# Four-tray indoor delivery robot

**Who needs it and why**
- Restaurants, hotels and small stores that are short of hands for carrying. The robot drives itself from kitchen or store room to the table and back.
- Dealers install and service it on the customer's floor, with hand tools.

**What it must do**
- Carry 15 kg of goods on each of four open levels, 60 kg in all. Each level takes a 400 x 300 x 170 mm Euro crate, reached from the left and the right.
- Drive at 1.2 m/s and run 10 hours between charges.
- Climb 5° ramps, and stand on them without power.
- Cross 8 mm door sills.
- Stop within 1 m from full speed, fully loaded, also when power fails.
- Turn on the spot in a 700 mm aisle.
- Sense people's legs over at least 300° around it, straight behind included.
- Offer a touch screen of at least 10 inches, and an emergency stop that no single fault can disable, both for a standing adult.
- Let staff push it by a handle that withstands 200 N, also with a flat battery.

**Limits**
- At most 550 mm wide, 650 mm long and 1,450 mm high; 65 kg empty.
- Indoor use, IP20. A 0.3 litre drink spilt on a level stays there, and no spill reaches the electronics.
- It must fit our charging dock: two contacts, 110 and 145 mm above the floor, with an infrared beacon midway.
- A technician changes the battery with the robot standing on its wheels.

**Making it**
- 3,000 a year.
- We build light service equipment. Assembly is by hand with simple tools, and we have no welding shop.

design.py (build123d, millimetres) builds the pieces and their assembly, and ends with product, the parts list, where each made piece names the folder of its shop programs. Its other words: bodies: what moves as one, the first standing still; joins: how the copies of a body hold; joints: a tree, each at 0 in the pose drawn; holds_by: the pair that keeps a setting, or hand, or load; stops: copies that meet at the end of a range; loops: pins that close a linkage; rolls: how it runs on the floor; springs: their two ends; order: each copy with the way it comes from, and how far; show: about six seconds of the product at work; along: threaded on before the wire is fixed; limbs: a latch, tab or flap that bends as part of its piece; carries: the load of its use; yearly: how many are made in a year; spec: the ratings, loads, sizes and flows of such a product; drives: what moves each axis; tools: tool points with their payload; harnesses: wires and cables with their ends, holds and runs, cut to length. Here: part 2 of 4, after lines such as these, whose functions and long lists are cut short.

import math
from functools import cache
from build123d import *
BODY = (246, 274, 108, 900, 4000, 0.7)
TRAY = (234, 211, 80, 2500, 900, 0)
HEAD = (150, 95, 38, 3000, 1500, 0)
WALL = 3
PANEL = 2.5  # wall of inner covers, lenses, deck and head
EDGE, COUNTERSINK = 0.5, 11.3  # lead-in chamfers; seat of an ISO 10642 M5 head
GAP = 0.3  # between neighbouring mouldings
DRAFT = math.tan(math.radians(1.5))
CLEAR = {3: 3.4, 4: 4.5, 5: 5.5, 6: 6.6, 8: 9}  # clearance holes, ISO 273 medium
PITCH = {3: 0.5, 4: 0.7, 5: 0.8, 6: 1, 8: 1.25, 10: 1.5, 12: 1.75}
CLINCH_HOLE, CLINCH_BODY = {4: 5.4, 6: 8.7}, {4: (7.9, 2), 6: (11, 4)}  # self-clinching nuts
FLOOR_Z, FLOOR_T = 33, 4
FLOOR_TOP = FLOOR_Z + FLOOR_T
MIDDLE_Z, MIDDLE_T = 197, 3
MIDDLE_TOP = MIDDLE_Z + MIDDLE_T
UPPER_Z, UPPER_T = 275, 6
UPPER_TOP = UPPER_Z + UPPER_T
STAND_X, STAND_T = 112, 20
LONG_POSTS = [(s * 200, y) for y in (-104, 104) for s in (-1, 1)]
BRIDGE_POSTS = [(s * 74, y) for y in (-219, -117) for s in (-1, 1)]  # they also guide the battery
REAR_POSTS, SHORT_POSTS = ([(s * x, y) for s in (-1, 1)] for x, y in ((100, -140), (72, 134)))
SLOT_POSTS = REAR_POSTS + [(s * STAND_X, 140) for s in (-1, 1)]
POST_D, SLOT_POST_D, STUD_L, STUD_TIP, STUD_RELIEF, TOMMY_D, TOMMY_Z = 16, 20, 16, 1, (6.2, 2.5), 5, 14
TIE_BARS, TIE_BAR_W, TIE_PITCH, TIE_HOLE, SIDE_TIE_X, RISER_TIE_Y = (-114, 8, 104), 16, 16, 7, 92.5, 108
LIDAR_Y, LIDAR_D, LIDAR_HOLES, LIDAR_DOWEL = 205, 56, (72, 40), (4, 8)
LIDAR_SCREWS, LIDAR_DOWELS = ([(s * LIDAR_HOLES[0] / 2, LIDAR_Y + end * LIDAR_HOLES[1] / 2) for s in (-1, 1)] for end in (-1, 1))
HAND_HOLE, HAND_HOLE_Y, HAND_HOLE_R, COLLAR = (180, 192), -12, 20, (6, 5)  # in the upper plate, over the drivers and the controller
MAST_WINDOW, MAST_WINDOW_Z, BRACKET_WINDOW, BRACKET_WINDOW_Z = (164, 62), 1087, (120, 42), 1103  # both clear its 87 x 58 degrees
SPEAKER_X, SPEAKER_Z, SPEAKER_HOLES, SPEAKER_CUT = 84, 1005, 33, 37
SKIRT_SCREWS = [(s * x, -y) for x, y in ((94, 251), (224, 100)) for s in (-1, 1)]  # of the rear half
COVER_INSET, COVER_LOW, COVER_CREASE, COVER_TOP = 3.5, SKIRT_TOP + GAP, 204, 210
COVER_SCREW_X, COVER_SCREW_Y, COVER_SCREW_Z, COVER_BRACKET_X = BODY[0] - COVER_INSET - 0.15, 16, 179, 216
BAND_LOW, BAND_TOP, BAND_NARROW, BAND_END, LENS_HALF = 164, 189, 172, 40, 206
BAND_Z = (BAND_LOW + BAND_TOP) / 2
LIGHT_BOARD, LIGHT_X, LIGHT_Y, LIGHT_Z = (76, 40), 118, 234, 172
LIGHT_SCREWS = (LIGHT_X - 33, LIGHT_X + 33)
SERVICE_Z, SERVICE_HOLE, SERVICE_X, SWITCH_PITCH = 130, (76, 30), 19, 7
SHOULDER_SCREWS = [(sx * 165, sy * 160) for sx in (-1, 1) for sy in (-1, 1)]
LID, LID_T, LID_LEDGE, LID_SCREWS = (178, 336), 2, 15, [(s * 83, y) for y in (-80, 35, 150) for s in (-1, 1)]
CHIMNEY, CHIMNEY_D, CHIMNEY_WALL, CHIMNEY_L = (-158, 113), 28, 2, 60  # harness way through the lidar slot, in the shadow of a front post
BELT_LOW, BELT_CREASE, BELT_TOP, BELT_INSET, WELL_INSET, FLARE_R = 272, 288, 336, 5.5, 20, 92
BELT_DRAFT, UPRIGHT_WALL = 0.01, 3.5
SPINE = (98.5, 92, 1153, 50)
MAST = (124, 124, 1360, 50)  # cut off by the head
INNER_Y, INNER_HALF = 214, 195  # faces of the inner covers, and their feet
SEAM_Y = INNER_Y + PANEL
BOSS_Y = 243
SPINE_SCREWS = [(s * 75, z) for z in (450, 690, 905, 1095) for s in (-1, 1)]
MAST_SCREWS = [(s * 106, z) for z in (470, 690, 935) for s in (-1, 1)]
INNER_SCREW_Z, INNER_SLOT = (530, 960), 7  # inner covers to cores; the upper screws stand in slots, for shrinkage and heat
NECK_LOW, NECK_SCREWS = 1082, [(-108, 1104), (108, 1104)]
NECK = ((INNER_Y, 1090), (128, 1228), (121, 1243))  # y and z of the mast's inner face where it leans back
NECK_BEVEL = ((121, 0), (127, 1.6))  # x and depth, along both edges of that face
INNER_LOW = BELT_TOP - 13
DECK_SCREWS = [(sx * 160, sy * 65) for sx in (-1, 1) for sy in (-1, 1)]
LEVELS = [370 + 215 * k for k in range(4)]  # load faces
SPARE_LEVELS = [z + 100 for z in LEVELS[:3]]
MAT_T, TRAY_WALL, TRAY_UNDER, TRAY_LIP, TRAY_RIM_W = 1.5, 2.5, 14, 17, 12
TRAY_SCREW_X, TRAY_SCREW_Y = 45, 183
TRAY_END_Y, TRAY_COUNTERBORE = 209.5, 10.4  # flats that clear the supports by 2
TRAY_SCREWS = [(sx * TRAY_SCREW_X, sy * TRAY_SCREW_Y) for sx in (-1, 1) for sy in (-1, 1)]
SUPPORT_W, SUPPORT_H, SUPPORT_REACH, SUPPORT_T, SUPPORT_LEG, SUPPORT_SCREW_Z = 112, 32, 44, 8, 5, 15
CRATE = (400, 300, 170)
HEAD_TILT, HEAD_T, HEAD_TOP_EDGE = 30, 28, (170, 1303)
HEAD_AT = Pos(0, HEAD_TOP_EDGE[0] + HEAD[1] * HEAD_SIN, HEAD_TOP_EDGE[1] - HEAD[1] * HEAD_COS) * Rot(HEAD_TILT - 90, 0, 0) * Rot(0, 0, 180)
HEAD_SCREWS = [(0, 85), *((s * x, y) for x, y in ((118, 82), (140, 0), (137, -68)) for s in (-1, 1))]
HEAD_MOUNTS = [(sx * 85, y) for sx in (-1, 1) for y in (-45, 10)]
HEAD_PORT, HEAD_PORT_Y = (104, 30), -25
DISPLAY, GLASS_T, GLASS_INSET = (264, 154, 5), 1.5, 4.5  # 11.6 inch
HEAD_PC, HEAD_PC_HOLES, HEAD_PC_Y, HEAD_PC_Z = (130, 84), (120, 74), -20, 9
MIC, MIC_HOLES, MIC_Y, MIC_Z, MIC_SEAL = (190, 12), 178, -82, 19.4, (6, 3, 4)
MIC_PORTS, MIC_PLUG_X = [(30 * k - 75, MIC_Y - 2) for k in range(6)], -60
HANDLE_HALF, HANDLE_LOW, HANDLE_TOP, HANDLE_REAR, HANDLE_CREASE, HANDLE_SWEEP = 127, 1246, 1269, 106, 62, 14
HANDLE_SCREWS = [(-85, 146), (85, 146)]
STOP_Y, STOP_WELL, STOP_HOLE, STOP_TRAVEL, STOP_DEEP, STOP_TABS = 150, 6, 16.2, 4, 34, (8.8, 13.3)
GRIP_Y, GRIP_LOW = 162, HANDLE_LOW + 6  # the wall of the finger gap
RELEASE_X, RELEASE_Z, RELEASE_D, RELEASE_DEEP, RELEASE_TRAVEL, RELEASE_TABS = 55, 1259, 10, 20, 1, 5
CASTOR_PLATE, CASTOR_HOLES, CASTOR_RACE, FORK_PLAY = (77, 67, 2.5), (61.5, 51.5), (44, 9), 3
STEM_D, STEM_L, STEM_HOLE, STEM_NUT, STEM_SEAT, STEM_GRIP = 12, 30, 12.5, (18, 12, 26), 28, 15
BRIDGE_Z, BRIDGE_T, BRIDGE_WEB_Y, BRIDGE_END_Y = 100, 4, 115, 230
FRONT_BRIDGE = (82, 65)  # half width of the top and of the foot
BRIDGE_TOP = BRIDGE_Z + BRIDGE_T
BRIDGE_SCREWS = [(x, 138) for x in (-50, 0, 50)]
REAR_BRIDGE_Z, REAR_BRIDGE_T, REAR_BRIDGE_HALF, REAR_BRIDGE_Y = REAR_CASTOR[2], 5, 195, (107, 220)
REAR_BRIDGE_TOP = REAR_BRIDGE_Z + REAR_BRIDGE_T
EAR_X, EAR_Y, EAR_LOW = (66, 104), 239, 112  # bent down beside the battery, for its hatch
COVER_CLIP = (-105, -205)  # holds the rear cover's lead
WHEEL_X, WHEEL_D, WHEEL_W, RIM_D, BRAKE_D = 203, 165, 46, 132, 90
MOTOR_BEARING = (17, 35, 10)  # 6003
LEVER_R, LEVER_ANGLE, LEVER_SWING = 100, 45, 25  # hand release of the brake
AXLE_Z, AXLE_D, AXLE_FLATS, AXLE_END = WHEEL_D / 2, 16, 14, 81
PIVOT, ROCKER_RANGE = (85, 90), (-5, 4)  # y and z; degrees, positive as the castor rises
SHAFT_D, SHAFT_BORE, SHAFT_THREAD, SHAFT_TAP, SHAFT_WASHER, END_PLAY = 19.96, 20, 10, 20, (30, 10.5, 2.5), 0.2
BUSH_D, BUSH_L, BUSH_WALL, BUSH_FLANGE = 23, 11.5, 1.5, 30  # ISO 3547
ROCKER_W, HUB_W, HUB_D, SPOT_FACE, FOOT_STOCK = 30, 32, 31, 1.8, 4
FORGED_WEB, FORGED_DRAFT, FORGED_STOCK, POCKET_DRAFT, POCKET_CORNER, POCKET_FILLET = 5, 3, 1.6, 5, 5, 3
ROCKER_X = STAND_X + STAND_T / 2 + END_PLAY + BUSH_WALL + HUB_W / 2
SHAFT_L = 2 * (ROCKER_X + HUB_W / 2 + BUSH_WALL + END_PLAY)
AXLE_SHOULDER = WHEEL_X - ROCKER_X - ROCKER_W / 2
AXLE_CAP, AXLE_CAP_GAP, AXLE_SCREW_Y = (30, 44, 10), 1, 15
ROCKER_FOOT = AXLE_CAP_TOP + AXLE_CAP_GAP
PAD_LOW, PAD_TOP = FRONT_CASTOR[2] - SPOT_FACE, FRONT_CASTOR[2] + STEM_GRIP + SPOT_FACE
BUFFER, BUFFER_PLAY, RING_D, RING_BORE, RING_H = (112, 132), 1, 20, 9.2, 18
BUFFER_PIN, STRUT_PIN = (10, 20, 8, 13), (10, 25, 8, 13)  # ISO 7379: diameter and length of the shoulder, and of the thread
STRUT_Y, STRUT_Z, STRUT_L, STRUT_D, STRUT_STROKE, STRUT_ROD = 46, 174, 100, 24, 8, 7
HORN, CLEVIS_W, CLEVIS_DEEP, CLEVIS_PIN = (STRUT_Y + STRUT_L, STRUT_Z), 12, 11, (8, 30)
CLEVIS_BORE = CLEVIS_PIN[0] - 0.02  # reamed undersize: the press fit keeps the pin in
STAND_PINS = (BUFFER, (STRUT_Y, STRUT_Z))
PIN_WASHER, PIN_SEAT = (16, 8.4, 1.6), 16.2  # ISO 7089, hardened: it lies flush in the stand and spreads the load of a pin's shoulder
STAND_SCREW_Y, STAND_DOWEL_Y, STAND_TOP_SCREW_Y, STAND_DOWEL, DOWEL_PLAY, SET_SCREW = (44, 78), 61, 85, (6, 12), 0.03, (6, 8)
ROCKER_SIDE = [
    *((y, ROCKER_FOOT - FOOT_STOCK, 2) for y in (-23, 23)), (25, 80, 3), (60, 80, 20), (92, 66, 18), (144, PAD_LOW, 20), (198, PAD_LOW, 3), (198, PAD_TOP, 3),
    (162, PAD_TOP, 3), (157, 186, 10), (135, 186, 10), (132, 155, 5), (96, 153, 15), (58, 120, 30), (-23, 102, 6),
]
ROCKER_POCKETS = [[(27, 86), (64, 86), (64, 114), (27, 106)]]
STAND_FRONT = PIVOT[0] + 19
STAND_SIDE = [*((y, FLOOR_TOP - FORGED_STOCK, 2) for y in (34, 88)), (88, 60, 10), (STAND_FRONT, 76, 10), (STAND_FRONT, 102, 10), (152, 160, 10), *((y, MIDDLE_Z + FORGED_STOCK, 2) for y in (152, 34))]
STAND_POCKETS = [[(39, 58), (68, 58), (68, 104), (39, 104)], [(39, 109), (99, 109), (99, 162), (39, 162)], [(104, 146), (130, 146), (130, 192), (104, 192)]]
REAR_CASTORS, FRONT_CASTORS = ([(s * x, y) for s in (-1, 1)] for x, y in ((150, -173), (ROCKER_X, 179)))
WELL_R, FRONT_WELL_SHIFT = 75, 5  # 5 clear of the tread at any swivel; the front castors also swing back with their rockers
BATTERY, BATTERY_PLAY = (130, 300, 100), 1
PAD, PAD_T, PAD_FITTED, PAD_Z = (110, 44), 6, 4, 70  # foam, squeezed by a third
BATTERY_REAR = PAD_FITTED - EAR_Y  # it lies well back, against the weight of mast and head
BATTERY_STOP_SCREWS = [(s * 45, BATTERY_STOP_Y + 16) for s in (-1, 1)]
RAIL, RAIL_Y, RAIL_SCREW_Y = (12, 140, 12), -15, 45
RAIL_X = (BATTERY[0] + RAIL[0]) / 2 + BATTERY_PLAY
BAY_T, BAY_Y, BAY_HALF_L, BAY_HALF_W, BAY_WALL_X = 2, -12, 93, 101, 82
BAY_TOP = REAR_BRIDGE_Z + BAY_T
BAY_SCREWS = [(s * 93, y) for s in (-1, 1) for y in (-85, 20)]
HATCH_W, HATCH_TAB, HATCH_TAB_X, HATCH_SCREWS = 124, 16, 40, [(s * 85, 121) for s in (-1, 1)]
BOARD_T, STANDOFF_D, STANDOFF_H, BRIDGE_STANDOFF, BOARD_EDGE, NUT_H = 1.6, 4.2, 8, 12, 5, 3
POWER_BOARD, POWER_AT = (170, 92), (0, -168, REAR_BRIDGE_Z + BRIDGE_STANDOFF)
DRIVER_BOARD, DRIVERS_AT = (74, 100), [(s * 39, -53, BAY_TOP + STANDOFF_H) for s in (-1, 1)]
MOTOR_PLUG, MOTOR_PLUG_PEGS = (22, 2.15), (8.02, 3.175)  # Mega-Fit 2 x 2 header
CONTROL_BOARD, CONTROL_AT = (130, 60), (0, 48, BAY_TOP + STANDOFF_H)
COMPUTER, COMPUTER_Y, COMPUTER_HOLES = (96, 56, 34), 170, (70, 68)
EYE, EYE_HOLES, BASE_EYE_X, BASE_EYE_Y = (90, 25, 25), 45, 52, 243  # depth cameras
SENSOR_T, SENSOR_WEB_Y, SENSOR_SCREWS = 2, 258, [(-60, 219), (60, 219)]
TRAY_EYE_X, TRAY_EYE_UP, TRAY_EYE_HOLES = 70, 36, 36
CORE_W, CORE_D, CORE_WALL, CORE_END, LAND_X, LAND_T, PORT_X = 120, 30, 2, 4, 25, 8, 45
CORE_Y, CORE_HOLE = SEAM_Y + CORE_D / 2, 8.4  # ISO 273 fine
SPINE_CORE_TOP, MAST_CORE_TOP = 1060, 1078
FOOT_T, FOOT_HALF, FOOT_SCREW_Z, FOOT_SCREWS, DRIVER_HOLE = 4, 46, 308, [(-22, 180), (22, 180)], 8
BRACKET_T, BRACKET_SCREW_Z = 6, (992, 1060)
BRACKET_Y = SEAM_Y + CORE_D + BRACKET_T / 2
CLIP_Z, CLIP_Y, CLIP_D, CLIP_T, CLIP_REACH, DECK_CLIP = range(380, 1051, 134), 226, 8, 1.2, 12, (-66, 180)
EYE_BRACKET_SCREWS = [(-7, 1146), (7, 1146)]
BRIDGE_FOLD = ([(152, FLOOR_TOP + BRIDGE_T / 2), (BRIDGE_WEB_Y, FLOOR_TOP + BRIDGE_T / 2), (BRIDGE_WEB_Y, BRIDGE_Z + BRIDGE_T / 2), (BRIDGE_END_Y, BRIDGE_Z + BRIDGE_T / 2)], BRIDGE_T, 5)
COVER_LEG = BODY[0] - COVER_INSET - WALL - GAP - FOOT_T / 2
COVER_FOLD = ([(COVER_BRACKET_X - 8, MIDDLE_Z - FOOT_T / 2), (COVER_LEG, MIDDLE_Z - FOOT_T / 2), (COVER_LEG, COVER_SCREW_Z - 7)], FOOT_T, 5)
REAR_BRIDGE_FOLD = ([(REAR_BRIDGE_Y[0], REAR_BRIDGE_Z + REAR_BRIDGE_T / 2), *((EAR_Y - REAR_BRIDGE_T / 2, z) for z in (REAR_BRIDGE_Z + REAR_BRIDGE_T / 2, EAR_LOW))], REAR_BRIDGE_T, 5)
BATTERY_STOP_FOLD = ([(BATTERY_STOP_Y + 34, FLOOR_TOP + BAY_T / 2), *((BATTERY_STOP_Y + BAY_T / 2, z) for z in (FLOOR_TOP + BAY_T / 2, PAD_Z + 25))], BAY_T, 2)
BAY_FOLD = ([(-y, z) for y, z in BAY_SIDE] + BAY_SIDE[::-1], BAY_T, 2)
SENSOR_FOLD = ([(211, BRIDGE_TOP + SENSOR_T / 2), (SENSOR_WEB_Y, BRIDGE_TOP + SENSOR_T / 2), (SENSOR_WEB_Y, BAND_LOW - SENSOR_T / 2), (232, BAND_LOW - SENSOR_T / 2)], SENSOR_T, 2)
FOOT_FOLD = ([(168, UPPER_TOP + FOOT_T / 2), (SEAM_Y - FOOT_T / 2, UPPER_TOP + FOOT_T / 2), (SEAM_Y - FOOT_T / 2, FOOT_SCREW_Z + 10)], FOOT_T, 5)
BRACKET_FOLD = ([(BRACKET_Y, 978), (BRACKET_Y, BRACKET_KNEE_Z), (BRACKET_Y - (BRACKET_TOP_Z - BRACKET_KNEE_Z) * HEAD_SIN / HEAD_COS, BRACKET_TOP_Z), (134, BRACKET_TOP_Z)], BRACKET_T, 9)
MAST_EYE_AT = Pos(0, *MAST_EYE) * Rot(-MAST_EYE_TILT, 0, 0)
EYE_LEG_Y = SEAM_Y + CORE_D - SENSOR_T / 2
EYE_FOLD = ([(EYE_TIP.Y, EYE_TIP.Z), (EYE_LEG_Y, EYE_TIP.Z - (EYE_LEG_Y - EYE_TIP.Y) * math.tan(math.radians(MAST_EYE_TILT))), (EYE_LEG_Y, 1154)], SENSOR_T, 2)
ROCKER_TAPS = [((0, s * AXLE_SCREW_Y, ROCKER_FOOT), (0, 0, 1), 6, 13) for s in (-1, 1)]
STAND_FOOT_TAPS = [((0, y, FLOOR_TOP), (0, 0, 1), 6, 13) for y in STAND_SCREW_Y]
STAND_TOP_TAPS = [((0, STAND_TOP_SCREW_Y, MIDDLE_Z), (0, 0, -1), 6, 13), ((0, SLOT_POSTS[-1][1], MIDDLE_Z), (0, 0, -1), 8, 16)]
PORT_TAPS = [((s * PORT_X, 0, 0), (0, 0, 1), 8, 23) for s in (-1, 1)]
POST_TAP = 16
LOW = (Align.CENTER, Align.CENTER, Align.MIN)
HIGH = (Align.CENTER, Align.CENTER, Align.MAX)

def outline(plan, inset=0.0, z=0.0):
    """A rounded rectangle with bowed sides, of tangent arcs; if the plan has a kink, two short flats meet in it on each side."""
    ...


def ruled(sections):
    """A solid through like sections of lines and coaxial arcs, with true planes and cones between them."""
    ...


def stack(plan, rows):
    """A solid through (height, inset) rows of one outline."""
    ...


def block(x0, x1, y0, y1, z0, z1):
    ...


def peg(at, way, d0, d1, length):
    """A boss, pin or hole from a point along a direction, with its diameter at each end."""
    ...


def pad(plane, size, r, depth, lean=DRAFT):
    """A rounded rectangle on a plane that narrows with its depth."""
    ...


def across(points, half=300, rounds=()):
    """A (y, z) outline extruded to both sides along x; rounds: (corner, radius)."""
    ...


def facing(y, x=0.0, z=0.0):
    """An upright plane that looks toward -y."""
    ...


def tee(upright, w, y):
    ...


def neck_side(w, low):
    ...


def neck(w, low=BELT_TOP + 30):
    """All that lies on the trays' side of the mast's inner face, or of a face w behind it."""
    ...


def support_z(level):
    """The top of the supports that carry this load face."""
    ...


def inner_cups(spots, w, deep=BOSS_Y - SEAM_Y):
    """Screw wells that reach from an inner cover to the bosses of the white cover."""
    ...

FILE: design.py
def inner_cover(upright, top, spots, sensors):
    """The black inner face of an upright: screw wells, windows for the tray supports, sensor eyes."""
    with BuildPart() as cover:
        extrude(tee(upright, 0, -SEAM_Y), amount=PANEL, dir=(0, 1, 0))
        add(block(-INNER_HALF, INNER_HALF, -300, 0, INNER_LOW, top), mode=Mode.INTERSECT)
        add(inner_cups(spots, PANEL))
        add(inner_cups(spots, 0), mode=Mode.SUBTRACT)
        with BuildSketch(facing(-200)):
            with Locations(*spots):
                Circle(1.95)
            with Locations(*((0, support_z(z) - SUPPORT_T + SUPPORT_H / 2) for z in LEVELS + SPARE_LEVELS)):
                RectangleRounded(SUPPORT_W + 1.5, SUPPORT_H + 1.5, 1)
            with Locations(*((s * LAND_X, INNER_SCREW_Z[0]) for s in (-1, 1))):
                Circle(CLEAR[4] / 2)
            with Locations(*((s * LAND_X, INNER_SCREW_Z[1]) for s in (-1, 1))):
                SlotOverall(INNER_SLOT, CLEAR[4], rotation=90)
            for x, z in sensors:
                with Locations((x, z)):
                    SlotOverall(20, 10, rotation=90)
        extrude(amount=60, mode=Mode.SUBTRACT)
    return cover.part


def make_spine_inner_cover():
    return inner_cover(SPINE, SPINE[2] + 1, SPINE_SCREWS, [])


def make_mast_inner_cover():
    """Fitted turned round."""
    return inner_cover(MAST, NECK_LOW - GAP, MAST_SCREWS, [(-TRAY_EYE_X, z + TRAY_EYE_UP) for z in LEVELS])


def handle_plan(w, z):
    """The handle from above: a flat middle between two swept wings, open toward the head."""
    half, rear = HANDLE_HALF - w, HANDLE_REAR + w
    with BuildSketch(Plane.XY.offset(z)) as plan:
        Polygon((-half, rear + HANDLE_SWEEP), (w - HANDLE_CREASE, rear), (HANDLE_CREASE - w, rear), (half, rear + HANDLE_SWEEP), (half, 240), (-half, 240), align=None)
        fillet(plan.vertices().group_by(Axis.Y)[1], 9 - w)
    return plan.sketch.face()


def make_neck_cover():
    """Fitted turned round. It leans back above the top tray and closes the handle from below."""
    with BuildPart() as cover:
        add(neck(PANEL, NECK_LOW))
        add(Solid.make_loft([tee(MAST, 0, y).outer_wire() for y in (-230, -90)], ruled=True), mode=Mode.INTERSECT)
        add(inner_cups(NECK_SCREWS, PANEL, 50))
        add(inner_cups(NECK_SCREWS, 0, 50), mode=Mode.SUBTRACT)
        add(neck(0), mode=Mode.SUBTRACT)
        for s in (-1, 1):
            add(Solid.make_loft([Wire.make_polygon([(s * x, *p) for p in neck_side(deep, 0)]) for x, deep in NECK_BEVEL], ruled=True), mode=Mode.SUBTRACT)
        add([peg((x, -BOSS_Y, z), (0, 1, 0), 3.9, 3.9, PANEL) for x, z in NECK_SCREWS], mode=Mode.SUBTRACT)
        split(bisect_by=Plane.XY.offset(HANDLE_LOW - GAP), keep=Keep.BOTTOM)
        with BuildPart():
            add(pad(facing(-NECK[2][0] - 1, z=HANDLE_LOW - GAP - PANEL / 2), (300, PANEL), 0, -16))
            extrude(handle_plan(1, HANDLE_LOW).rotate(Axis.Z, 180), amount=10, dir=(0, 0, -1), mode=Mode.INTERSECT)
    return cover.part


def make_blanking_strip():
    with BuildPart() as strip:
        with BuildSketch():
            RectangleRounded(SUPPORT_W + 14, SUPPORT_H + 14, 4)
        extrude(amount=0.3)
    return strip.part


# ---------------------------------------------------------------- trays
def tray_form(w):
    with BuildPart() as form:
        add(block(-300, 300, -300, 300, -40, TRAY_LIP - w))
        add(stack(TRAY, [(-TRAY_UNDER - w, w), (TRAY_LIP + 1, w + 1.5)]), mode=Mode.INTERSECT)
        add(pad(Plane.XY.offset(-TRAY_UNDER - w), (600, 2 * (TRAY_END_Y - w)), 0, 40), mode=Mode.INTERSECT)
        add(stack(TRAY, [(-w, TRAY_RIM_W + 1 - w), (TRAY_LIP + 1, TRAY_RIM_W - w)]), mode=Mode.SUBTRACT)
    return form.part


def make_tray():
    """A closed die-cast dish; its floor's top is z = 0."""
    with BuildPart() as tray:
        for x in (-130, -TRAY_SCREW_X, TRAY_SCREW_X, 130):  # ribs
            add(pad(Plane((x, 0, TRAY_LIP)), (3.4, 500), 0, 2 - TRAY_UNDER - TRAY_LIP, 0.03))
        for y in (-130, -45, 45, 130):
            add(pad(Plane((0, y, TRAY_LIP)), (500, 3.4), 0, 2 - TRAY_UNDER - TRAY_LIP, 0.03))
        add(tray_form(TRAY_WALL / 2), mode=Mode.INTERSECT)
        with BuildPart():
            add(tray_form(0))
            add(tray_form(TRAY_WALL), mode=Mode.SUBTRACT)
        fillet(tray.edges().filter_by(GeomType.LINE).filter_by(Plane.XY).filter_by_position(Axis.Z, -TRAY_WALL - 0.01, 0.01 - TRAY_WALL), 1)
        for x, y in TRAY_SCREWS:
            add(peg((x, y, -TRAY_UNDER), (0, 0, 1), 12, 16, TRAY_UNDER - 1))
            add(peg((x, y, -TRAY_UNDER), (0, 0, 1), CLEAR[6] + 0.8, CLEAR[6], TRAY_UNDER - 4), mode=Mode.SUBTRACT)
            add(peg((x, y, -4), (0, 0, 1), TRAY_COUNTERBORE, TRAY_COUNTERBORE + 0.6, 4), mode=Mode.SUBTRACT)
    return tray.part


def make_tray_mat():
    with BuildPart() as mat:
        with BuildSketch():
            add(outline(TRAY, TRAY_RIM_W + 1.5))
            with Locations(*TRAY_SCREWS):
                Circle(5, mode=Mode.SUBTRACT)
        extrude(amount=MAT_T, dir=(0, 0, 1))
    return mat.part


def make_crate():
    """Euro crate: a tub with a stacking foot, three girdles and a rim, and scalloped corner ribs."""
    long, wide, high = CRATE
    girdles = (12, 96, 145, high - 3)
    with BuildPart() as crate:
        with BuildSketch():
            RectangleRounded(long - 26, wide - 26, 6)
        extrude(amount=high)
        with BuildSketch(*(Plane.XY.offset(z) for z in girdles)):
            RectangleRounded(long, wide, 6)
        extrude(amount=3)
        with Locations((0, 0, girdles[0])):
            with GridLocations(250, 0, 2, 1):
                Box(2.5, wide - 2, high - girdles[0], align=LOW)
            with GridLocations(0, 150, 1, 2):
                Box(long - 8, 2.5, high - girdles[0], align=LOW)
        for sx, sy in ((1, 1), (1, -1), (-1, 1), (-1, -1)):
            with BuildSketch(Plane((sx * (long / 2 - 17), sy * (wide / 2 - 17), 0), (sx, sy, 0), (sy, -sx, 0))):
                with Locations((0, girdles[0])):
                    Rectangle(20, high - girdles[0], align=Align.MIN)
                for low, top in zip(girdles[:2], girdles[1:]):
                    with Locations((21, (low + 3 + top) / 2)):
                        Ellipse(12, (top - low - 4) / 2, mode=Mode.SUBTRACT)
            extrude(amount=1.5, both=True)
        with BuildSketch(Plane.XY.offset(2.5)):
            RectangleRounded(long - 31, wide - 31, 4)
        extrude(amount=high, mode=Mode.SUBTRACT)
    return crate.part


# ---------------------------------------------------------------- head: its back is z = 0, the screen looks along +z, +y is up
def head_frame_form(w):
    return stack(HEAD, [(-w, w), (HEAD_T - 2 - w, 0.6 + w), (HEAD_T - 1.5 * w, 2.5 + w / 2)])


def make_head_frame():
    with BuildPart() as frame:
        add(head_frame_form(0))
        add(head_frame_form(PANEL), mode=Mode.SUBTRACT)
        add(stack(HEAD, [(HEAD_T - GLASS_T, GLASS_INSET - 0.5), (HEAD_T + 1, GLASS_INSET - 0.6)]), mode=Mode.SUBTRACT)
        for x, y in HEAD_SCREWS:
            add(peg((x, y, 6), (0, 0, 1), 5.8, 6.3, HEAD_T - 9))
            add(peg((x, y, 6), (0, 0, 1), 2.4, 2.1, HEAD_T - 10), mode=Mode.SUBTRACT)
        add(pad(Plane.XY.offset(HEAD_T - 6), (DISPLAY[0] + 2, DISPLAY[1] + 2), 1.5, 8), mode=Mode.SUBTRACT)
        with BuildSketch(Plane.XY.offset(HEAD_T - 6)):  # microphone ports
            with Locations(*MIC_PORTS):
                Circle(1.5)
        extrude(amount=8, mode=Mode.SUBTRACT)
    return frame.part


def head_back_form(w):
    """All that lies behind the head's back: a finger pocket above the handle, and screw wells."""
    with BuildPart() as form:
        add(block(-200, 200, -150, 150, -40, w))
        add(pad(Plane((0, 54, w - 1)), (200 + w, 38 + w), 12 + w / 2, 9, 0.5))
        add([peg((x, y, 0), (0, 0, 1), 6.6 + 1.2 * w, 6.2 + 1.2 * w, 3.5 + w) for x, y in HEAD_SCREWS])
    return form.part


def head_bosses():
    return [(x, y, HEAD_PC_Z) for x, y in grid(HEAD_PC_HOLES, 0, HEAD_PC_Y)] + [(s * MIC_HOLES / 2, MIC_Y, MIC_Z) for s in (-1, 1)]


def make_head_back():
    with BuildPart() as back:
        add(head_back_form(PANEL))
        add(head_back_form(0), mode=Mode.SUBTRACT)
        add(stack(HEAD, [(-1, PANEL + GAP), (20, PANEL + GAP + 0.25)]), mode=Mode.INTERSECT)
        for x, y, top in head_bosses():
            add(peg((x, y, 1), (0, 0, 1), 6.2, 5.8, top - 1))
            add(peg((x, y, top), (0, 0, -1), 2.4, 2.25, 7), mode=Mode.SUBTRACT)
        with BuildSketch():
            with Locations(*HEAD_SCREWS):
                Circle(1.6)
            with Locations(*HEAD_MOUNTS):
                Circle(CLEAR[4] / 2)
            with Locations((0, HEAD_PORT_Y)):
                RectangleRounded(*HEAD_PORT, 5)
        extrude(amount=8, mode=Mode.SUBTRACT)
    return back.part


def make_port_seal():
    """Squeezed by a fifth between a microphone and its port"""
    return ring(*MIC_SEAL)


def handle_form(w):
    with BuildPart() as form:
        rows = ((HANDLE_LOW - w, w), (HANDLE_LOW + 3, w + 0.06), (HANDLE_TOP - 3 - w / 2, w + 1.5), (HANDLE_TOP - w, w / 2 + 4))
        add(Solid.make_loft([handle_plan(inset, z).outer_wire() for z, inset in rows], ruled=True))
        with BuildPart(mode=Mode.SUBTRACT):  # finger gap between the grip and the head, bulging round the stop button
            add(pad(Plane((0, GRIP_Y + 50, GRIP_LOW - w)), (198 + 2 * w, 100 + 2 * w), 8 + w, 30, -DRAFT))
            add(peg((0, STOP_Y, HANDLE_LOW), (0, 0, 1), 46 - w, 44 - w, 40), mode=Mode.SUBTRACT)
        add(peg((0, STOP_Y, HANDLE_TOP - STOP_WELL - w), (0, 0, 1), 29 + 2 * w, 30 + 2 * w, 12), mode=Mode.SUBTRACT)
    return form.part


def release_hole():
    """The brake release lies under the fingers that hold the handle. Its hole, as long as the pin that forms it"""
    return peg((RELEASE_X, GRIP_Y - WALL - 1, RELEASE_Z), (0, 1, 0), RELEASE_D + 0.3, RELEASE_D + 2.3, 100)


def make_handle():
    with BuildPart() as handle:
        add(handle_form(0))
        add(handle_form(WALL), mode=Mode.SUBTRACT)
        split(bisect_by=Plane(HEAD_AT).offset(-GAP), keep=Keep.BOTTOM)
        for x, y in HANDLE_SCREWS:
            add(peg((x, y, HANDLE_LOW), (0, 0, 1), 8.4, 9, HANDLE_TOP - HANDLE_LOW - 2))
            add(peg((x, y, HANDLE_LOW), (0, 0, 1), 3.5, 3.2, HANDLE_TOP - HANDLE_LOW - WALL), mode=Mode.SUBTRACT)
        with Locations((0, STOP_Y, HANDLE_TOP)):
            Hole(STOP_HOLE / 2)
        add(release_hole(), mode=Mode.SUBTRACT)
    return handle.part


# ---------------------------------------------------------------- chassis, all
def tapped(taps):
    """Blind threads at their major diameter, each with its tap drill three pitches deeper."""
    return [peg(at, way, size, size, deep) for at, way, d, depth in taps for size, deep in ((d, depth), (round(d - PITCH[d], 1), depth + 3 * PITCH[d]))]


def grid(pitch, x=0.0, y=0.0):
    """The corners of a hole pattern."""
    return [(x + sx * pitch[0] / 2, y + sy * pitch[1] / 2) for sx in (-1, 1) for sy in (-1, 1)]


def both_ends(spots):
    return [*spots, *((-x, -y) for x, y in spots)]


def circles(*groups):
    """A sketch of round holes from (diameter, places) pairs."""
    with BuildSketch() as holes:
        for d, spots in groups:
            with Locations(*spots):
                Circle(d / 2)
    return holes.sketch


def folded(fold, half):
    """A strip of sheet bent along x, from its centre line."""
    line, t, r = [Vector(p) for p in fold[0]], fold[1], fold[2]
    ways = [(b - a).normalized() for a, b in zip(line, line[1:])]
    pairs = list(zip([ways[0], *ways], [*ways, ways[-1]]))
    mitres = [(a + b).rotate(Axis.Z, 90) * (t / 2 / (1 + a.dot(b))) for a, b in pairs]
    points = [p + m for p, m in zip(line, mitres)] + [p - m for p, m in zip(line, mitres)][::-1]
    rounds = []
    for k, (a, b) in list(enumerate(pairs))[1:-1]:
        left = a.cross(b).Z > 0
        rounds += [(k, r if left else r + t), (len(points) - 1 - k, r + t if left else r)]
    return across([(p.X, p.Y) for p in points], half, rounds)


def board_holes(size, at=(0, 0)):
    """One at each corner; a wide board has two more in the middle."""
    return [(at[0] + sx * (size[0] / 2 - BOARD_EDGE), at[1] + sy * (size[1] / 2 - BOARD_EDGE)) for sx in ((-1, 0, 1) if size[0] > size[1] else (-1, 1)) for sy in (-1, 1)]


STAND_SCREWS = [(s * STAND_X, y) for s in (-1, 1) for y in STAND_SCREW_Y]
STAND_DOWELS, STAND_TOP_SCREWS = ([(s * STAND_X, y) for s in (-1, 1)] for y in (STAND_DOWEL_Y, STAND_TOP_SCREW_Y))
AXLE_SCREWS = grid((2 * ROCKER_X, 2 * AXLE_SCREW_Y))
BAY_STANDOFFS = [*board_holes(DRIVER_BOARD, DRIVERS_AT[0]), *board_holes(DRIVER_BOARD, DRIVERS_AT[1]), *board_holes(CONTROL_BOARD, CONTROL_AT)]
BRIDGE_STANDOFFS = board_holes(POWER_BOARD, POWER_AT)
LIGHT_HOLES = [(x - LIGHT_X, LIGHT_Z - BAND_Z) for x in LIGHT_SCREWS]
RAIL_SCREWS = grid((2 * RAIL_X, 2 * RAIL_SCREW_Y), 0, RAIL_Y)
COVER_BRACKET_SCREWS = grid((2 * COVER_BRACKET_X, 2 * COVER_SCREW_Y))
BELT_SHIFT = BELT_INSET + UPRIGHT_WALL - COVER_INSET - WALL
BELT_BRACKET_SCREWS = grid((2 * (COVER_BRACKET_X - BELT_SHIFT), 2 * COVER_SCREW_Y))
CASTOR_SCREWS = [spot for at in REAR_CASTORS for spot in grid(CASTOR_HOLES, *at)]
CORE_SCREWS = both_ends([(at[0], -CORE_Y) for at, *_ in PORT_TAPS])
SPEAKER_SCREWS = [spot for s in (-1, 1) for spot in grid((SPEAKER_HOLES, SPEAKER_HOLES), s * SPEAKER_X, SPEAKER_Z)]
BRACKET_SCREWS = [(s * LAND_X, z) for z in BRACKET_SCREW_Z for s in (-1, 1)]
BASE_EYE_SCREWS = [(s * BASE_EYE_X + k * EYE_HOLES / 2, BASE_EYE_Y) for s in (-1, 1) for k in (-1, 1)]
TRAY_EYE_SCREW_Z = [z + TRAY_EYE_UP + s * TRAY_EYE_HOLES / 2 for z in LEVELS for s in (-1, 1)]


def make_floor_plate():
    """Its edge runs round the castor wells and backs the skirt at all four corners."""
    with BuildPart() as plate:
        with BuildSketch() as blank:
            add(outline(BODY, WALL + 0.5))
            with GridLocations(2 * BODY[0], 0, 2, 1):  # open to the sides, where the motors slide out
                RectangleRounded(2 * (BODY[0] - WHEEL_X) + WHEEL_W + 10, WHEEL_D + 1, 8, mode=Mode.SUBTRACT)
                RectangleRounded(2 * (BODY[0] - ROCKER_X) - ROCKER_W + 6, BRAKE_D - 18, 8, mode=Mode.SUBTRACT)
            fillet([v for v in blank.vertices() if abs(v.X) > WHEEL_X and abs(v.Y) < WHEEL_D / 2 + 1], 6)
            for x, y in FRONT_CASTORS:
                SlotCenterPoint((x, y - FRONT_WELL_SHIFT / 2), (x, y), 2 * WELL_R, mode=Mode.SUBTRACT)
            with Locations((0, 195)):  # air for the computer
                with GridLocations(14, 0, 7, 1):
                    SlotOverall(60, 6, rotation=90, mode=Mode.SUBTRACT)
            with Locations((0, BATTERY_REAR + BATTERY[1] / 2)):  # the battery slides on the bars between these
                with GridLocations(52, 140, 2, 2):
                    SlotOverall(120, 36, rotation=90, mode=Mode.SUBTRACT)
            with Locations((0, FLOOR_T / 2 - EAR_Y - BAY_T)):
                with GridLocations(2 * HATCH_TAB_X, 0, 2, 1):
                    Rectangle(HATCH_TAB + 1, FLOOR_T + 0.4, mode=Mode.SUBTRACT)
            add(circles(
                (2 * WELL_R, REAR_CASTORS),
                (CLEAR[6], LONG_POSTS + BRIDGE_POSTS + STAND_SCREWS + BRIDGE_SCREWS),
                (STAND_DOWEL[0] + DOWEL_PLAY, STAND_DOWELS),
                (12, AXLE_SCREWS),  # they let the key through
                (4, BAY_SCREWS + RAIL_SCREWS + BATTERY_STOP_SCREWS + both_ends(SKIRT_SCREWS)),
            ), mode=Mode.SUBTRACT)
        extrude(amount=FLOOR_T, dir=(0, 0, 1))
    return plate.part


def make_computer_bridge():
    half, foot_half = FRONT_BRIDGE
    with BuildPart() as bent:
        add(folded(BRIDGE_FOLD, half))
        with BuildSketch(facing(160)):  # the foot is only as wide as the castors let it be
            with Locations(*((s * (foot_half + 100), FLOOR_TOP) for s in (-1, 1))):
                RectangleRounded(200, 34, 5)
        extrude(amount=60, mode=Mode.SUBTRACT)
        fillet(bent.edges().filter_by(Axis.Z).group_by(Axis.Y)[-1], 12)
        with BuildSketch(Plane.XY.offset(BRIDGE_Z)):
            add(circles((CLEAR[8], SHORT_POSTS), (4, grid(COMPUTER_HOLES, 0, COMPUTER_Y) + SENSOR_SCREWS)))
        with BuildSketch(Plane.XY.offset(FLOOR_TOP)):
            add(circles((CLINCH_HOLE[6], BRIDGE_SCREWS)))
        extrude(amount=BRIDGE_T, mode=Mode.SUBTRACT)
    return bent.part


def make_castor_bridge():
    """Fitted turned round. It spans the battery on four posts, stands on the rear castors and carries the power board."""
    (front, rear), half = REAR_BRIDGE_Y, REAR_BRIDGE_HALF
    holes = ((CLINCH_HOLE[6], CASTOR_SCREWS), (CLEAR[8], REAR_POSTS), (CLEAR[6], BRIDGE_POSTS), (STANDOFF_D, BRIDGE_STANDOFFS), (4, [(COVER_CLIP[0] + CLIP_REACH, COVER_CLIP[1])]))
    corners = [(120, front), (half, front + 26), (half, rear - 6), (EAR_X[1], rear), (EAR_X[1], EAR_Y + 10), (EAR_X[0], EAR_Y + 10), (EAR_X[0], rear + 8), (EAR_X[0] - 8, rear)]
    with BuildPart() as bent:
        add(folded(REAR_BRIDGE_FOLD, half))
        with BuildSketch() as plan:
            Polygon(*corners, *((-x, y) for x, y in corners[::-1]), align=None)
            fillet([v for v in plan.vertices() if v.Y < rear + 1], 6)
            with Locations((0, -POWER_AT[1])):
                RectangleRounded(110, 56, 12, mode=Mode.SUBTRACT)
            add(circles(*((d, [(-x, -y) for x, y in spots]) for d, spots in holes)), mode=Mode.SUBTRACT)
        extrude(amount=MIDDLE_Z, mode=Mode.INTERSECT)
        with BuildSketch(facing(EAR_Y)):
            add(circles((5, HATCH_SCREWS)))
        extrude(amount=REAR_BRIDGE_T, mode=Mode.SUBTRACT)
    return bent.part

def make_middle_plate():
    with BuildPart() as plate:
        with BuildSketch():
            add(outline(BODY, 12))
            edges = [-240, *(y + s * TIE_BAR_W / 2 for y in TIE_BARS for s in (-1, 1)), 165]
            for low, top, wide in zip(edges[::2], edges[1::2], (160, 160, 160, 116)):
                with Locations((0, (low + top) / 2)):
                    RectangleRounded(wide, top - low, 12, mode=Mode.SUBTRACT)
            ties = [(k * TIE_PITCH, y) for y in TIE_BARS for k in range(-4, 5)]
            ties += grid((2 * SIDE_TIE_X, TIE_PITCH), 0, DRIVERS_AT[0][1]) + grid((2 * SIDE_TIE_X, TIE_PITCH), 0, RISER_TIE_Y)[:2]
            add(circles((TIE_HOLE, ties)), mode=Mode.SUBTRACT)  # the bars between the windows carry the harnesses
            with Locations((-148, -28), (148, -28)):  # the motor leads rise through these, clear of the edges
                RectangleRounded(96, 104, 12, mode=Mode.SUBTRACT)
            add(circles(
                (CLEAR[6], LONG_POSTS + STAND_TOP_SCREWS),
                (CLEAR[8], SLOT_POSTS + SHORT_POSTS),
                (CLINCH_HOLE[4], SHOULDER_SCREWS),
                (CLEAR[4], COVER_BRACKET_SCREWS),
                (3, LIDAR_SCREWS),
                (LIDAR_DOWEL[0], LIDAR_DOWELS),
            ), mode=Mode.SUBTRACT)
        extrude(amount=MIDDLE_T, dir=(0, 0, 1))
    return plate.part


def make_cover_bracket():
    """Fitted a quarter turn round: under each side of the middle plate for the base covers, and upside down on the upper plate for the belt."""
    with BuildPart() as bracket:
        add(folded(COVER_FOLD, COVER_SCREW_Y + 8))
        with BuildSketch(Plane.XY.offset(MIDDLE_Z - FOOT_T)):
            add(circles((4, [(s * COVER_SCREW_Y, COVER_BRACKET_X) for s in (-1, 1)])))
        with BuildSketch(facing(COVER_LEG + FOOT_T / 2)):
            add(circles((4, [(s * COVER_SCREW_Y, COVER_SCREW_Z) for s in (-1, 1)])))
        extrude(amount=FOOT_T, mode=Mode.SUBTRACT)
    return bracket.part


def make_upper_plate():
    """The roof of the lidar slot, which carries both uprights."""
    with BuildPart() as plate:
        with BuildSketch():
            add(outline(BODY, 16.5))
            add(circles(
                (CLEAR[8], SLOT_POSTS),
                (CORE_HOLE, CORE_SCREWS),
                (6, both_ends(FOOT_SCREWS)),
                (CLEAR[4], BELT_BRACKET_SCREWS),
                (4, [*DECK_SCREWS, (DECK_CLIP[0] - CLIP_REACH, DECK_CLIP[1])]),
                (CHIMNEY_D + 3, [CHIMNEY]),
                (DRIVER_HOLE, LIDAR_SCREWS + LID_SCREWS[-2:]),
            ), mode=Mode.SUBTRACT)
            with Locations((0, HAND_HOLE_Y)):
                RectangleRounded(*HAND_HOLE, HAND_HOLE_R, mode=Mode.SUBTRACT)
        extrude(amount=UPPER_T, dir=(0, 0, 1))
    return plate.part


def tapped_bar(d, length, thread, depth):
    """Tapped at both ends; a tommy bar in its cross hole holds it against the screws."""
    with BuildPart() as bar:
        Cylinder(d / 2, length, align=LOW)
        chamfer(bar.edges().filter_by(GeomType.CIRCLE), EDGE)
        add(tapped([((0, 0, 0), (0, 0, 1), thread, depth), ((0, 0, length), (0, 0, -1), thread, depth)]), mode=Mode.SUBTRACT)
        with Locations(Location((0, 0, length / 2), (90, 0, 0))):
            Hole(TOMMY_D / 2)
    return bar.part


def make_long_post():
    return tapped_bar(POST_D, MIDDLE_Z - FLOOR_TOP, 6, POST_TAP)


def make_short_post():
    return tapped_bar(POST_D, MIDDLE_Z - BRIDGE_TOP, 8, POST_TAP)


def make_bridge_post():
    return tapped_bar(POST_D, REAR_BRIDGE_Z - FLOOR_TOP, 6, POST_TAP)


def make_rear_post():
    return tapped_bar(POST_D, MIDDLE_Z - REAR_BRIDGE_TOP, 8, POST_TAP)


def make_slot_post():
    """Its M8 stud goes through the middle plate into a rear post or a stand; a cross hole takes a tommy bar."""
    length = UPPER_Z - MIDDLE_TOP
    with BuildPart() as bar:
        Cylinder(SLOT_POST_D / 2, length, align=LOW)
        chamfer(bar.edges().filter_by(GeomType.CIRCLE), EDGE)
        Cylinder(STUD_RELIEF[0] / 2, STUD_RELIEF[1], align=HIGH)
        with Locations((0, 0, -STUD_RELIEF[1])):
            Cylinder(4, STUD_L - STUD_RELIEF[1], align=HIGH)
        chamfer(bar.edges().group_by(Axis.Z)[0], STUD_TIP)
        add(tapped([((0, 0, length), (0, 0, -1), 8, POST_TAP)]), mode=Mode.SUBTRACT)
        with Locations(Location((0, 0, TOMMY_Z), (90, 0, 0))):
            Hole(TOMMY_D / 2)
    return bar.part


def make_battery_bay():
    """Fitted a quarter turn round. It roofs the battery and carries three boards, which lift out through the middle plate."""
    with BuildPart() as bay:
        add(folded(BAY_FOLD, BAY_HALF_L))
        with BuildSketch():
            add(circles(*((d, [(y - BAY_Y, -x) for x, y in spots]) for d, spots in ((CLEAR[4], BAY_SCREWS), (STANDOFF_D, BAY_STANDOFFS)))))
        extrude(amount=BAY_TOP, mode=Mode.SUBTRACT)
        with BuildSketch(facing(110)):
            with Locations((-12, (FLOOR_TOP + BAY_TOP) / 2)):
                with GridLocations(72, 0, 2, 1):
                    RectangleRounded(56, 64, 10)
            with Locations((PIVOT[0] - BAY_Y - SHAFT_BORE, PIVOT[1] + SHAFT_BORE)):  # the pivot shaft passes here
                RectangleRounded(60, 120, 6, align=(Align.MIN, Align.MAX))
        extrude(amount=220, mode=Mode.SUBTRACT)
    return bay.part


def make_battery_hatch():
    """Fitted upright behind the battery: its tabs stand in the floor plate, and two screws draw it to the castor bridge."""
    top = REAR_BRIDGE_Z - REAR_BRIDGE_T
    with BuildPart() as hatch:
        with BuildSketch() as blank:
            with Locations((0, top)):
                Rectangle(HATCH_W, top - FLOOR_TOP - GAP, align=(Align.CENTER, Align.MAX))
                Rectangle(2 * HATCH_SCREWS[1][0] + 20, top - EAR_LOW, align=(Align.CENTER, Align.MAX))
            fillet(blank.vertices(), 5)
            with Locations(*((s * HATCH_TAB_X, FLOOR_Z) for s in (-1, 1))):
                RectangleRounded(HATCH_TAB, 10, 1.5, align=(Align.CENTER, Align.MIN))
            add(circles((CLEAR[5], HATCH_SCREWS)), mode=Mode.SUBTRACT)
        extrude(amount=BAY_T)
    return hatch.part


def make_battery_stop():
    with BuildPart() as stop:
        add(folded(BATTERY_STOP_FOLD, PAD[0] / 2 + 3))
        with BuildSketch(Plane.XY.offset(FLOOR_TOP)):
            add(circles((CLEAR[4], BATTERY_STOP_SCREWS)))
        extrude(amount=BAY_T, mode=Mode.SUBTRACT)
    return stop.part


def make_battery_rail():
    """Its mitred ends lead the battery in along its -x side."""
    wide, long, high = RAIL
    with BuildPart() as rail:
        with BuildSketch():
            Trapezoid(long + wide, wide, 45, rotation=90)
            add(circles((CLEAR[4], [(0, s * RAIL_SCREW_Y) for s in (-1, 1)])), mode=Mode.SUBTRACT)
        extrude(amount=high)
    return rail.part


def make_battery_pad():
    with BuildPart() as foam:
        with BuildSketch():
            RectangleRounded(*PAD, 4)
        extrude(amount=PAD_T)
    return foam.part


def make_sensor_bracket():
    with BuildPart() as bracket:
        add(folded(SENSOR_FOLD, 86))
        with BuildSketch(Plane.XY.offset(BRIDGE_TOP)):
            add(circles((CLEAR[4], SENSOR_SCREWS), (7, BASE_EYE_SCREWS)))  # the larger ones let the key through
        with BuildSketch(Plane.XY.offset(BAND_LOW - SENSOR_T)):
            add(circles((CLEAR[3], BASE_EYE_SCREWS)))
        with BuildSketch(facing(SENSOR_WEB_Y + SENSOR_T / 2)):
            add(circles((20.2, [(-SERVICE_X, SERVICE_Z)]), (12.2, [(SERVICE_X, SERVICE_Z)])))
        extrude(amount=SENSOR_T, mode=Mode.SUBTRACT)
    return bracket.part


# ---------------------------------------------------------------- suspension, all
def tapered(face, x, ends, draft):
    """A (y, z) face that holds at x, carried to both ends; it narrows toward +x by its draft."""
    lean = math.tan(math.radians(draft))
    return ruled([Plane.YZ.offset(end) * (face if end == x else Face(face.outer_wire().offset_2d((x - end) * lean, Kind.INTERSECTION))) for end in ends])


def side_view(corners):
    with BuildSketch() as side:
        Polygon(*(corner[:2] for corner in corners), align=None)
        for y, z, radius in corners:
            fillet(side.vertices().sort_by_distance((y, z, 0))[0], radius)
    return side.sketch.face()


def forging(side, pockets, width, stock=0):
    """A drop forging, parted at x = 0 and alike on both sides: a rim and ribs round a web."""
    half = width / 2 + stock
    with BuildPart() as forged:
        add(tapered(side_view(side), 0, (0, half), FORGED_DRAFT))
        add([tapered(side_view([(*at, POCKET_CORNER) for at in pocket]), width / 2, (FORGED_WEB / 2, half), -POCKET_DRAFT) for pocket in pockets], mode=Mode.SUBTRACT)
        fillet(forged.edges().filter_by_position(Axis.X, FORGED_WEB / 2 - 0.1, FORGED_WEB / 2 + 0.1), POCKET_FILLET)
        mirror(about=Plane.YZ)
    return forged.part


def cross_bore(at, d, width, edge):
    """An H7 bore along x, chamfered at both ends."""
    return [peg((-width / 2, *at), (1, 0, 0), d, d, width), *(peg((s * width / 2, *at), (-s, 0, 0), d + 2 * edge, d, edge) for s in (-1, 1))]


def buffer_slot():
    """Centres of the ends of a rocker's slot, which meet the stop ring at both ends of the range."""
    arm = Vector(BUFFER) - Vector(PIVOT)
    lost = math.degrees(BUFFER_PLAY / arm.length)
    return [Vector(PIVOT) + arm.rotate(Axis.Z, math.copysign(lost, angle) - angle) for angle in ROCKER_RANGE]


def make_rocker():
    y, (a, b) = FRONT_CASTORS[0][1], buffer_slot()
    with BuildPart() as rocker:
        add(forging(ROCKER_SIDE, ROCKER_POCKETS, ROCKER_W))
        with Locations((0, 0, ROCKER_FOOT)):
            Box(2 * ROCKER_W, AXLE_CAP[1] + 6, 10, align=HIGH, mode=Mode.SUBTRACT)
        add(peg((-HUB_W / 2, *PIVOT), (1, 0, 0), HUB_D, HUB_D, HUB_W))
        add(cross_bore(PIVOT, BUSH_D, HUB_W, BUSH_WALL), mode=Mode.SUBTRACT)
        with BuildSketch(Plane.YZ):
            SlotCenterPoint((0, AXLE_Z - AXLE_D / 2), (0, AXLE_Z), AXLE_D)  # bed of the motor's axle
            SlotCenterPoint((a + b) / 2, a, RING_D + 2 * BUFFER_PLAY)
        extrude(amount=ROCKER_W / 2, both=True, mode=Mode.SUBTRACT)
        add(tapped(ROCKER_TAPS), mode=Mode.SUBTRACT)
        with Locations((0, HORN[0], STRUT_Z - CLEVIS_DEEP)):  # clevis for the strut
            Box(CLEVIS_W, 40, 40, align=LOW, mode=Mode.SUBTRACT)
        add(cross_bore(HORN, CLEVIS_BORE, ROCKER_W, EDGE), mode=Mode.SUBTRACT)
        for z, way in ((PAD_LOW, 1), (PAD_TOP, -1)):
            add(peg((0, y, z + way * SPOT_FACE), (0, 0, -way), STEM_SEAT, STEM_SEAT, 2), mode=Mode.SUBTRACT)
        add(peg((0, y, PAD_LOW), (0, 0, 1), STEM_HOLE, STEM_HOLE, PAD_TOP - PAD_LOW), mode=Mode.SUBTRACT)
    return rocker.part


def make_pivot_stand():
    """A dowel places it on the floor plate and the shaft squares it; its nose carries a front slot post."""
    with BuildPart() as stand:
        add(forging(STAND_SIDE, STAND_POCKETS, STAND_T))
        split(bisect_by=Plane.XY.offset(FLOOR_TOP))
        split(bisect_by=Plane.XY.offset(MIDDLE_Z), keep=Keep.BOTTOM)
        add(cross_bore(PIVOT, SHAFT_BORE, STAND_T, EDGE), mode=Mode.SUBTRACT)
        add(tapped(STAND_FOOT_TAPS + STAND_TOP_TAPS), mode=Mode.SUBTRACT)
        for at, way, d, depth in (
            ((0, STAND_DOWEL_Y, FLOOR_TOP), (0, 0, 1), *STAND_DOWEL),
            ((0, *PIVOT), (0, 1, 0), SET_SCREW[0], STAND_FRONT - PIVOT[0]),
            ((-STAND_T / 2, *BUFFER), (1, 0, 0), BUFFER_PIN[2], STAND_T),
            ((-STAND_T / 2, STRUT_Y, STRUT_Z), (1, 0, 0), STRUT_PIN[2], STAND_T),
        ):
            add(peg(at, way, d, d, depth), mode=Mode.SUBTRACT)
        for s in (-1, 1):  # washer seats in both faces, so that one stand serves left and right
            add([peg((s * STAND_T / 2, *at), (-s, 0, 0), PIN_SEAT, PIN_SEAT, PIN_WASHER[2]) for at in STAND_PINS], mode=Mode.SUBTRACT)
    return stand.part


def make_pivot_shaft():
    """Both rockers swing on it, so both drive wheels point the same way."""
    return tapped_bar(SHAFT_D, SHAFT_L, SHAFT_THREAD, SHAFT_TAP)


def make_axle_cap():
    """It bears on the axle's lower flat and presses the axle into the rocker's bed."""
    with BuildPart() as cap:
        Box(*AXLE_CAP, align=HIGH)
        with GridLocations(0, 2 * AXLE_SCREW_Y, 1, 2):
            Hole(CLEAR[6] / 2)
    return cap.part


def ring(outer, bore, high):
    with BuildPart() as tube:
        Cylinder(outer / 2, high, align=LOW)
        Hole(bore / 2)
    return tube.part


def make_stop_ring():
    return ring(RING_D, RING_BORE, RING_H)


# ---------------------------------------------------------------- uprights, all
def core_profile():
    """A box with a land for screws at four places, and two webs with M8 screw ports."""
    with BuildSketch() as voids:
        Rectangle(CORE_W - 2 * CORE_END, CORE_D - 2 * CORE_WALL)
        with GridLocations(2 * LAND_X, CORE_D, 2, 2):
            RectangleRounded(10, 2 * LAND_T, 1.5, mode=Mode.SUBTRACT)
        with GridLocations(2 * PORT_X, 0, 2, 1):
            Rectangle(CORE_WALL, CORE_D, mode=Mode.SUBTRACT)
            Circle(6.4, mode=Mode.SUBTRACT)
            Circle(3.4)
        Rectangle(2 * PORT_X, 3.4)
    with BuildSketch() as profile:
        RectangleRounded(CORE_W, CORE_D, 2)
        add(voids.sketch, mode=Mode.SUBTRACT)
    return profile.sketch


def core_taps(mast):
    """Threads through a core's walls; its side toward the trays is -y, and z = 0 is its foot."""
    rows = [(5, FOOT_SCREW_Z), *((4, z) for z in INNER_SCREW_Z), *((5, support_z(z) + SUPPORT_SCREW_Z) for z in LEVELS + SPARE_LEVELS)]
    taps = [((s * LAND_X, -CORE_D / 2, z), (0, 1, 0), d, LAND_T) for d, z in rows for s in (-1, 1)]
    if mast:
        taps += [((x, CORE_D / 2, z), (0, -1, 0), 5, LAND_T) for x, z in BRACKET_SCREWS]
        taps += [((-CORE_W / 2, CLIP_Y + CLIP_REACH - CORE_Y, z), (1, 0, 0), 4, CORE_END) for z in CLIP_Z]
        taps += [((CORE_W / 2, 0, z), (-1, 0, 0), 3, CORE_END) for z in TRAY_EYE_SCREW_Z]
    return [((x, y, z - UPPER_TOP), way, d, depth) for (x, y, z), way, d, depth in taps]


def core(top, mast):
    with BuildPart() as upright:
        extrude(core_profile(), amount=top - UPPER_TOP)
        add([peg(at, way, d, d, depth) for at, way, d, depth in PORT_TAPS + core_taps(mast)], mode=Mode.SUBTRACT)
    return upright.part


def make_spine_core():
    return core(SPINE_CORE_TOP, False)


def make_mast_core():
    return core(MAST_CORE_TOP, True)


def make_upright_foot():
    with BuildPart() as foot:
        add(folded(FOOT_FOLD, FOOT_HALF))
        fillet(foot.edges().filter_by(Axis.Z).group_by(Axis.Y)[0], 6)
        with BuildSketch(Plane.XY.offset(UPPER_TOP)):
            add(circles((CLEAR[6], FOOT_SCREWS), (DRIVER_HOLE, LIDAR_SCREWS)))
        with BuildSketch(facing(SEAM_Y)):
            add(circles((CLEAR[5], [(s * LAND_X, FOOT_SCREW_Z) for s in (-1, 1)])))
        extrude(amount=FOOT_T, mode=Mode.SUBTRACT)
    return foot.part


def support_profile():
    """An angle: its back, y = 0, lies on the core, and the tray on z = 0."""
    with BuildSketch() as profile:
        top = SUPPORT_H - SUPPORT_T
        Polygon((0, -SUPPORT_T), (SUPPORT_REACH, -SUPPORT_T), (SUPPORT_REACH, 0), (SUPPORT_LEG, 0), (SUPPORT_LEG, top), (0, top), align=None)
        fillet(profile.vertices(), EDGE)
    return profile.sketch


def make_tray_support():
    with BuildPart() as support:
        extrude(Plane.YZ * support_profile(), amount=SUPPORT_W / 2, both=True)
        with Locations((0, SEAM_Y - TRAY_SCREW_Y)):
            with GridLocations(2 * TRAY_SCREW_X, 0, 2, 1):
                Hole(2.5)
        with Locations(Plane((0, SUPPORT_LEG, SUPPORT_SCREW_Z), (1, 0, 0), (0, 1, 0))):
            with GridLocations(2 * LAND_X, 0, 2, 1):
                CounterSinkHole(CLEAR[5] / 2, COUNTERSINK / 2, counter_sink_angle=90)
    return support.part


def make_head_bracket():
    """Carries the speakers, the downward camera, the head on its slope and the handle on its top flange."""
    with BuildPart() as bracket:
        add(folded(BRACKET_FOLD, 96))
        front = facing(BRACKET_Y + BRACKET_T / 2)
        with BuildSketch(front):
            with Locations((0, SPEAKER_Z)):
                RectangleRounded(2 * SPEAKER_X + 48, 2 * (SPEAKER_Z - BRACKET_FOLD[0][0][1]), 6)
        extrude(amount=BRACKET_T)
        with BuildSketch(front):
            add(circles((SPEAKER_CUT, [(s * SPEAKER_X, SPEAKER_Z) for s in (-1, 1)]), (3, SPEAKER_SCREWS), (CLEAR[5], BRACKET_SCREWS), (4, EYE_BRACKET_SCREWS)))
            with Locations((0, BRACKET_WINDOW_Z)):
                RectangleRounded(*BRACKET_WINDOW, 8)
        with BuildSketch(Plane(HEAD_AT).offset(-BRACKET_T)):
            add(circles((4, HEAD_MOUNTS)))
            with Locations((0, HEAD_PORT_Y)):
                RectangleRounded(HEAD_PORT[0] + 8, HEAD_PORT[1] + 8, 6)
        with BuildSketch(Plane.XY.offset(HANDLE_LOW - BRACKET_T)):
            add(circles((CLEAR[4], HANDLE_SCREWS)))
            with Locations((0, STOP_Y - 14)):
                RectangleRounded(40, 64, 6)
        extrude(amount=BRACKET_T, mode=Mode.SUBTRACT)
    return bracket.part


def make_camera_bracket():
    with BuildPart() as bracket:
        add(folded(EYE_FOLD, 14))
        with BuildSketch(Plane(MAST_EYE_AT).offset(EYE[2] / 2)):
            with Locations((0, -1)):
                RectangleRounded(EYE_HOLES + 13, 14, 2)
            with GridLocations(EYE_HOLES, 0, 2, 1):
                Circle(CLEAR[3] / 2, mode=Mode.SUBTRACT)
        extrude(amount=SENSOR_T)
        with BuildSketch(facing(EYE_LEG_Y + SENSOR_T / 2)):
            add(circles((CLEAR[4], EYE_BRACKET_SCREWS)))
        extrude(amount=SENSOR_T, mode=Mode.SUBTRACT)
    return bracket.part


# ---------------------------------------------------------------- circuit boards, all
def board(size, holes):
    with BuildPart() as laminate:
        with BuildSketch():
            Rectangle(*size)
            add(circles((3.2, holes)), mode=Mode.SUBTRACT)
        extrude(amount=BOARD_T)
    return laminate.part


def make_power_board():
    return board(POWER_BOARD, board_holes(POWER_BOARD))


def make_motor_driver():
    with BuildPart() as driver:
        add(board(DRIVER_BOARD, board_holes(DRIVER_BOARD)))
        with Locations(*((MOTOR_PLUG[0] + s * MOTOR_PLUG_PEGS[0], MOTOR_PLUG[1] - MOTOR_PLUG_PEGS[1]) for s in (-1, 1))):
            Hole(1.5)
    return driver.part


def make_controller_board():
    return board(CONTROL_BOARD, board_holes(CONTROL_BOARD))


def make_light_board():
    return board(LIGHT_BOARD, LIGHT_HOLES)


# ---------------------------------------------------------------- bought units
# Hub motor: its axis is z, pointing away from the robot, and z = 0 is the middle of the tread.
def make_motor_axle():
    with BuildPart() as axle:
        with Locations((0, 0, -AXLE_SHOULDER)):
            Cylinder(MOTOR_BEARING[0] / 2, AXLE_SHOULDER + 21, align=LOW)
            Cylinder(AXLE_D / 2, AXLE_END - AXLE_SHOULDER, align=HIGH)
        with Locations((0, 0, -AXLE_END)):
            with GridLocations(0, AXLE_FLATS + 4, 1, 2):
                Box(AXLE_D, 4, AXLE_END - AXLE_SHOULDER, align=LOW, mode=Mode.SUBTRACT)
            Cylinder(4.5, 2, align=LOW, mode=Mode.SUBTRACT)  # mouth of the potted lead
    return axle.part


def make_motor_brake():
    """Magnet body, armature and pressure plate, keyed to the axle. Its springs clamp the disc until the coil is fed."""
    with BuildPart() as brake:
        with Locations((0, 0, -47)):
            add(ring(BRAKE_D, MOTOR_BEARING[0], 15.3))
        with Locations((0, 0, -28.3)):
            add(ring(BRAKE_D, 40, 2))
            with PolarLocations(BRAKE_D / 2 - 3.5, 3):
                Cylinder(2.5, 4, align=HIGH)
    return brake.part


def make_motor_brake_lever():
    """Its ramp ring draws the armature off the disc and rests in a notch, so that a dead robot can be pushed."""
    with BuildPart() as lever:
        with BuildSketch(Plane.XY.offset(-42)):
            Circle(BRAKE_D / 2 + 2.5)
            SlotCenterPoint((-LEVER_R / 2, 0), (5 - LEVER_R, 0), 10)
            Circle(BRAKE_D / 2 + 0.05, mode=Mode.SUBTRACT)
        extrude(amount=4)
    return lever.part


def make_motor_brake_disc():
    return turned([(9, -31.5), (BRAKE_D / 2 - 7, -31.5), (BRAKE_D / 2 - 7, -28.5), (18, -28.5), (18, -25), (9, -25)])


def make_motor_stator():
    with BuildPart() as stator:
        with BuildSketch():
            Circle(41)
            Circle(34, mode=Mode.SUBTRACT)
            with PolarLocations(48.5, 27):  # wound teeth
                Rectangle(18, 8)
        extrude(amount=12, both=True)
        Cylinder(35, 3)
        Cylinder(13, 22)
        Hole(MOTOR_BEARING[0] / 2)
    return stator.part


def make_motor_encoder():
    with BuildPart() as encoder:
        with BuildSketch(Plane.XY.offset(-1.5)):
            Circle(30)
            Circle(13, mode=Mode.SUBTRACT)
        extrude(amount=-BOARD_T)
        with Locations((0, 0, -1.5 - BOARD_T)):
            with PolarLocations(23, 4):
                Box(6, 5, 3, align=HIGH)
    return encoder.part


def turned(points):
    """A solid of revolution about z from (radius, z) points."""
    with BuildPart() as solid:
        with BuildSketch(Plane.XZ):
            Polygon(*points, align=None)
        revolve(axis=Axis.Z)
    return solid.part


def make_motor_rotor():
    seat, rim = MOTOR_BEARING[1] / 2, RIM_D / 2
    return turned([(0, 25), (0, 22), (14, 22), (14, 21.2), (seat, 21.2), (seat, 12), (21, 12), (21, 20), (rim - 4, 19), (rim - 4, -19), (rim, -19), (rim, 22), (22, 25)])


def make_motor_lid():
    seat, rim = MOTOR_BEARING[1] / 2, RIM_D / 2
    return turned([(9, -25), (22, -25), (rim, -22), (rim, -19), (rim - 4, -19), (21, -20), (21, -12), (seat, -12), (seat, -21.2), (14, -21.2), (14, -22), (9, -22)])
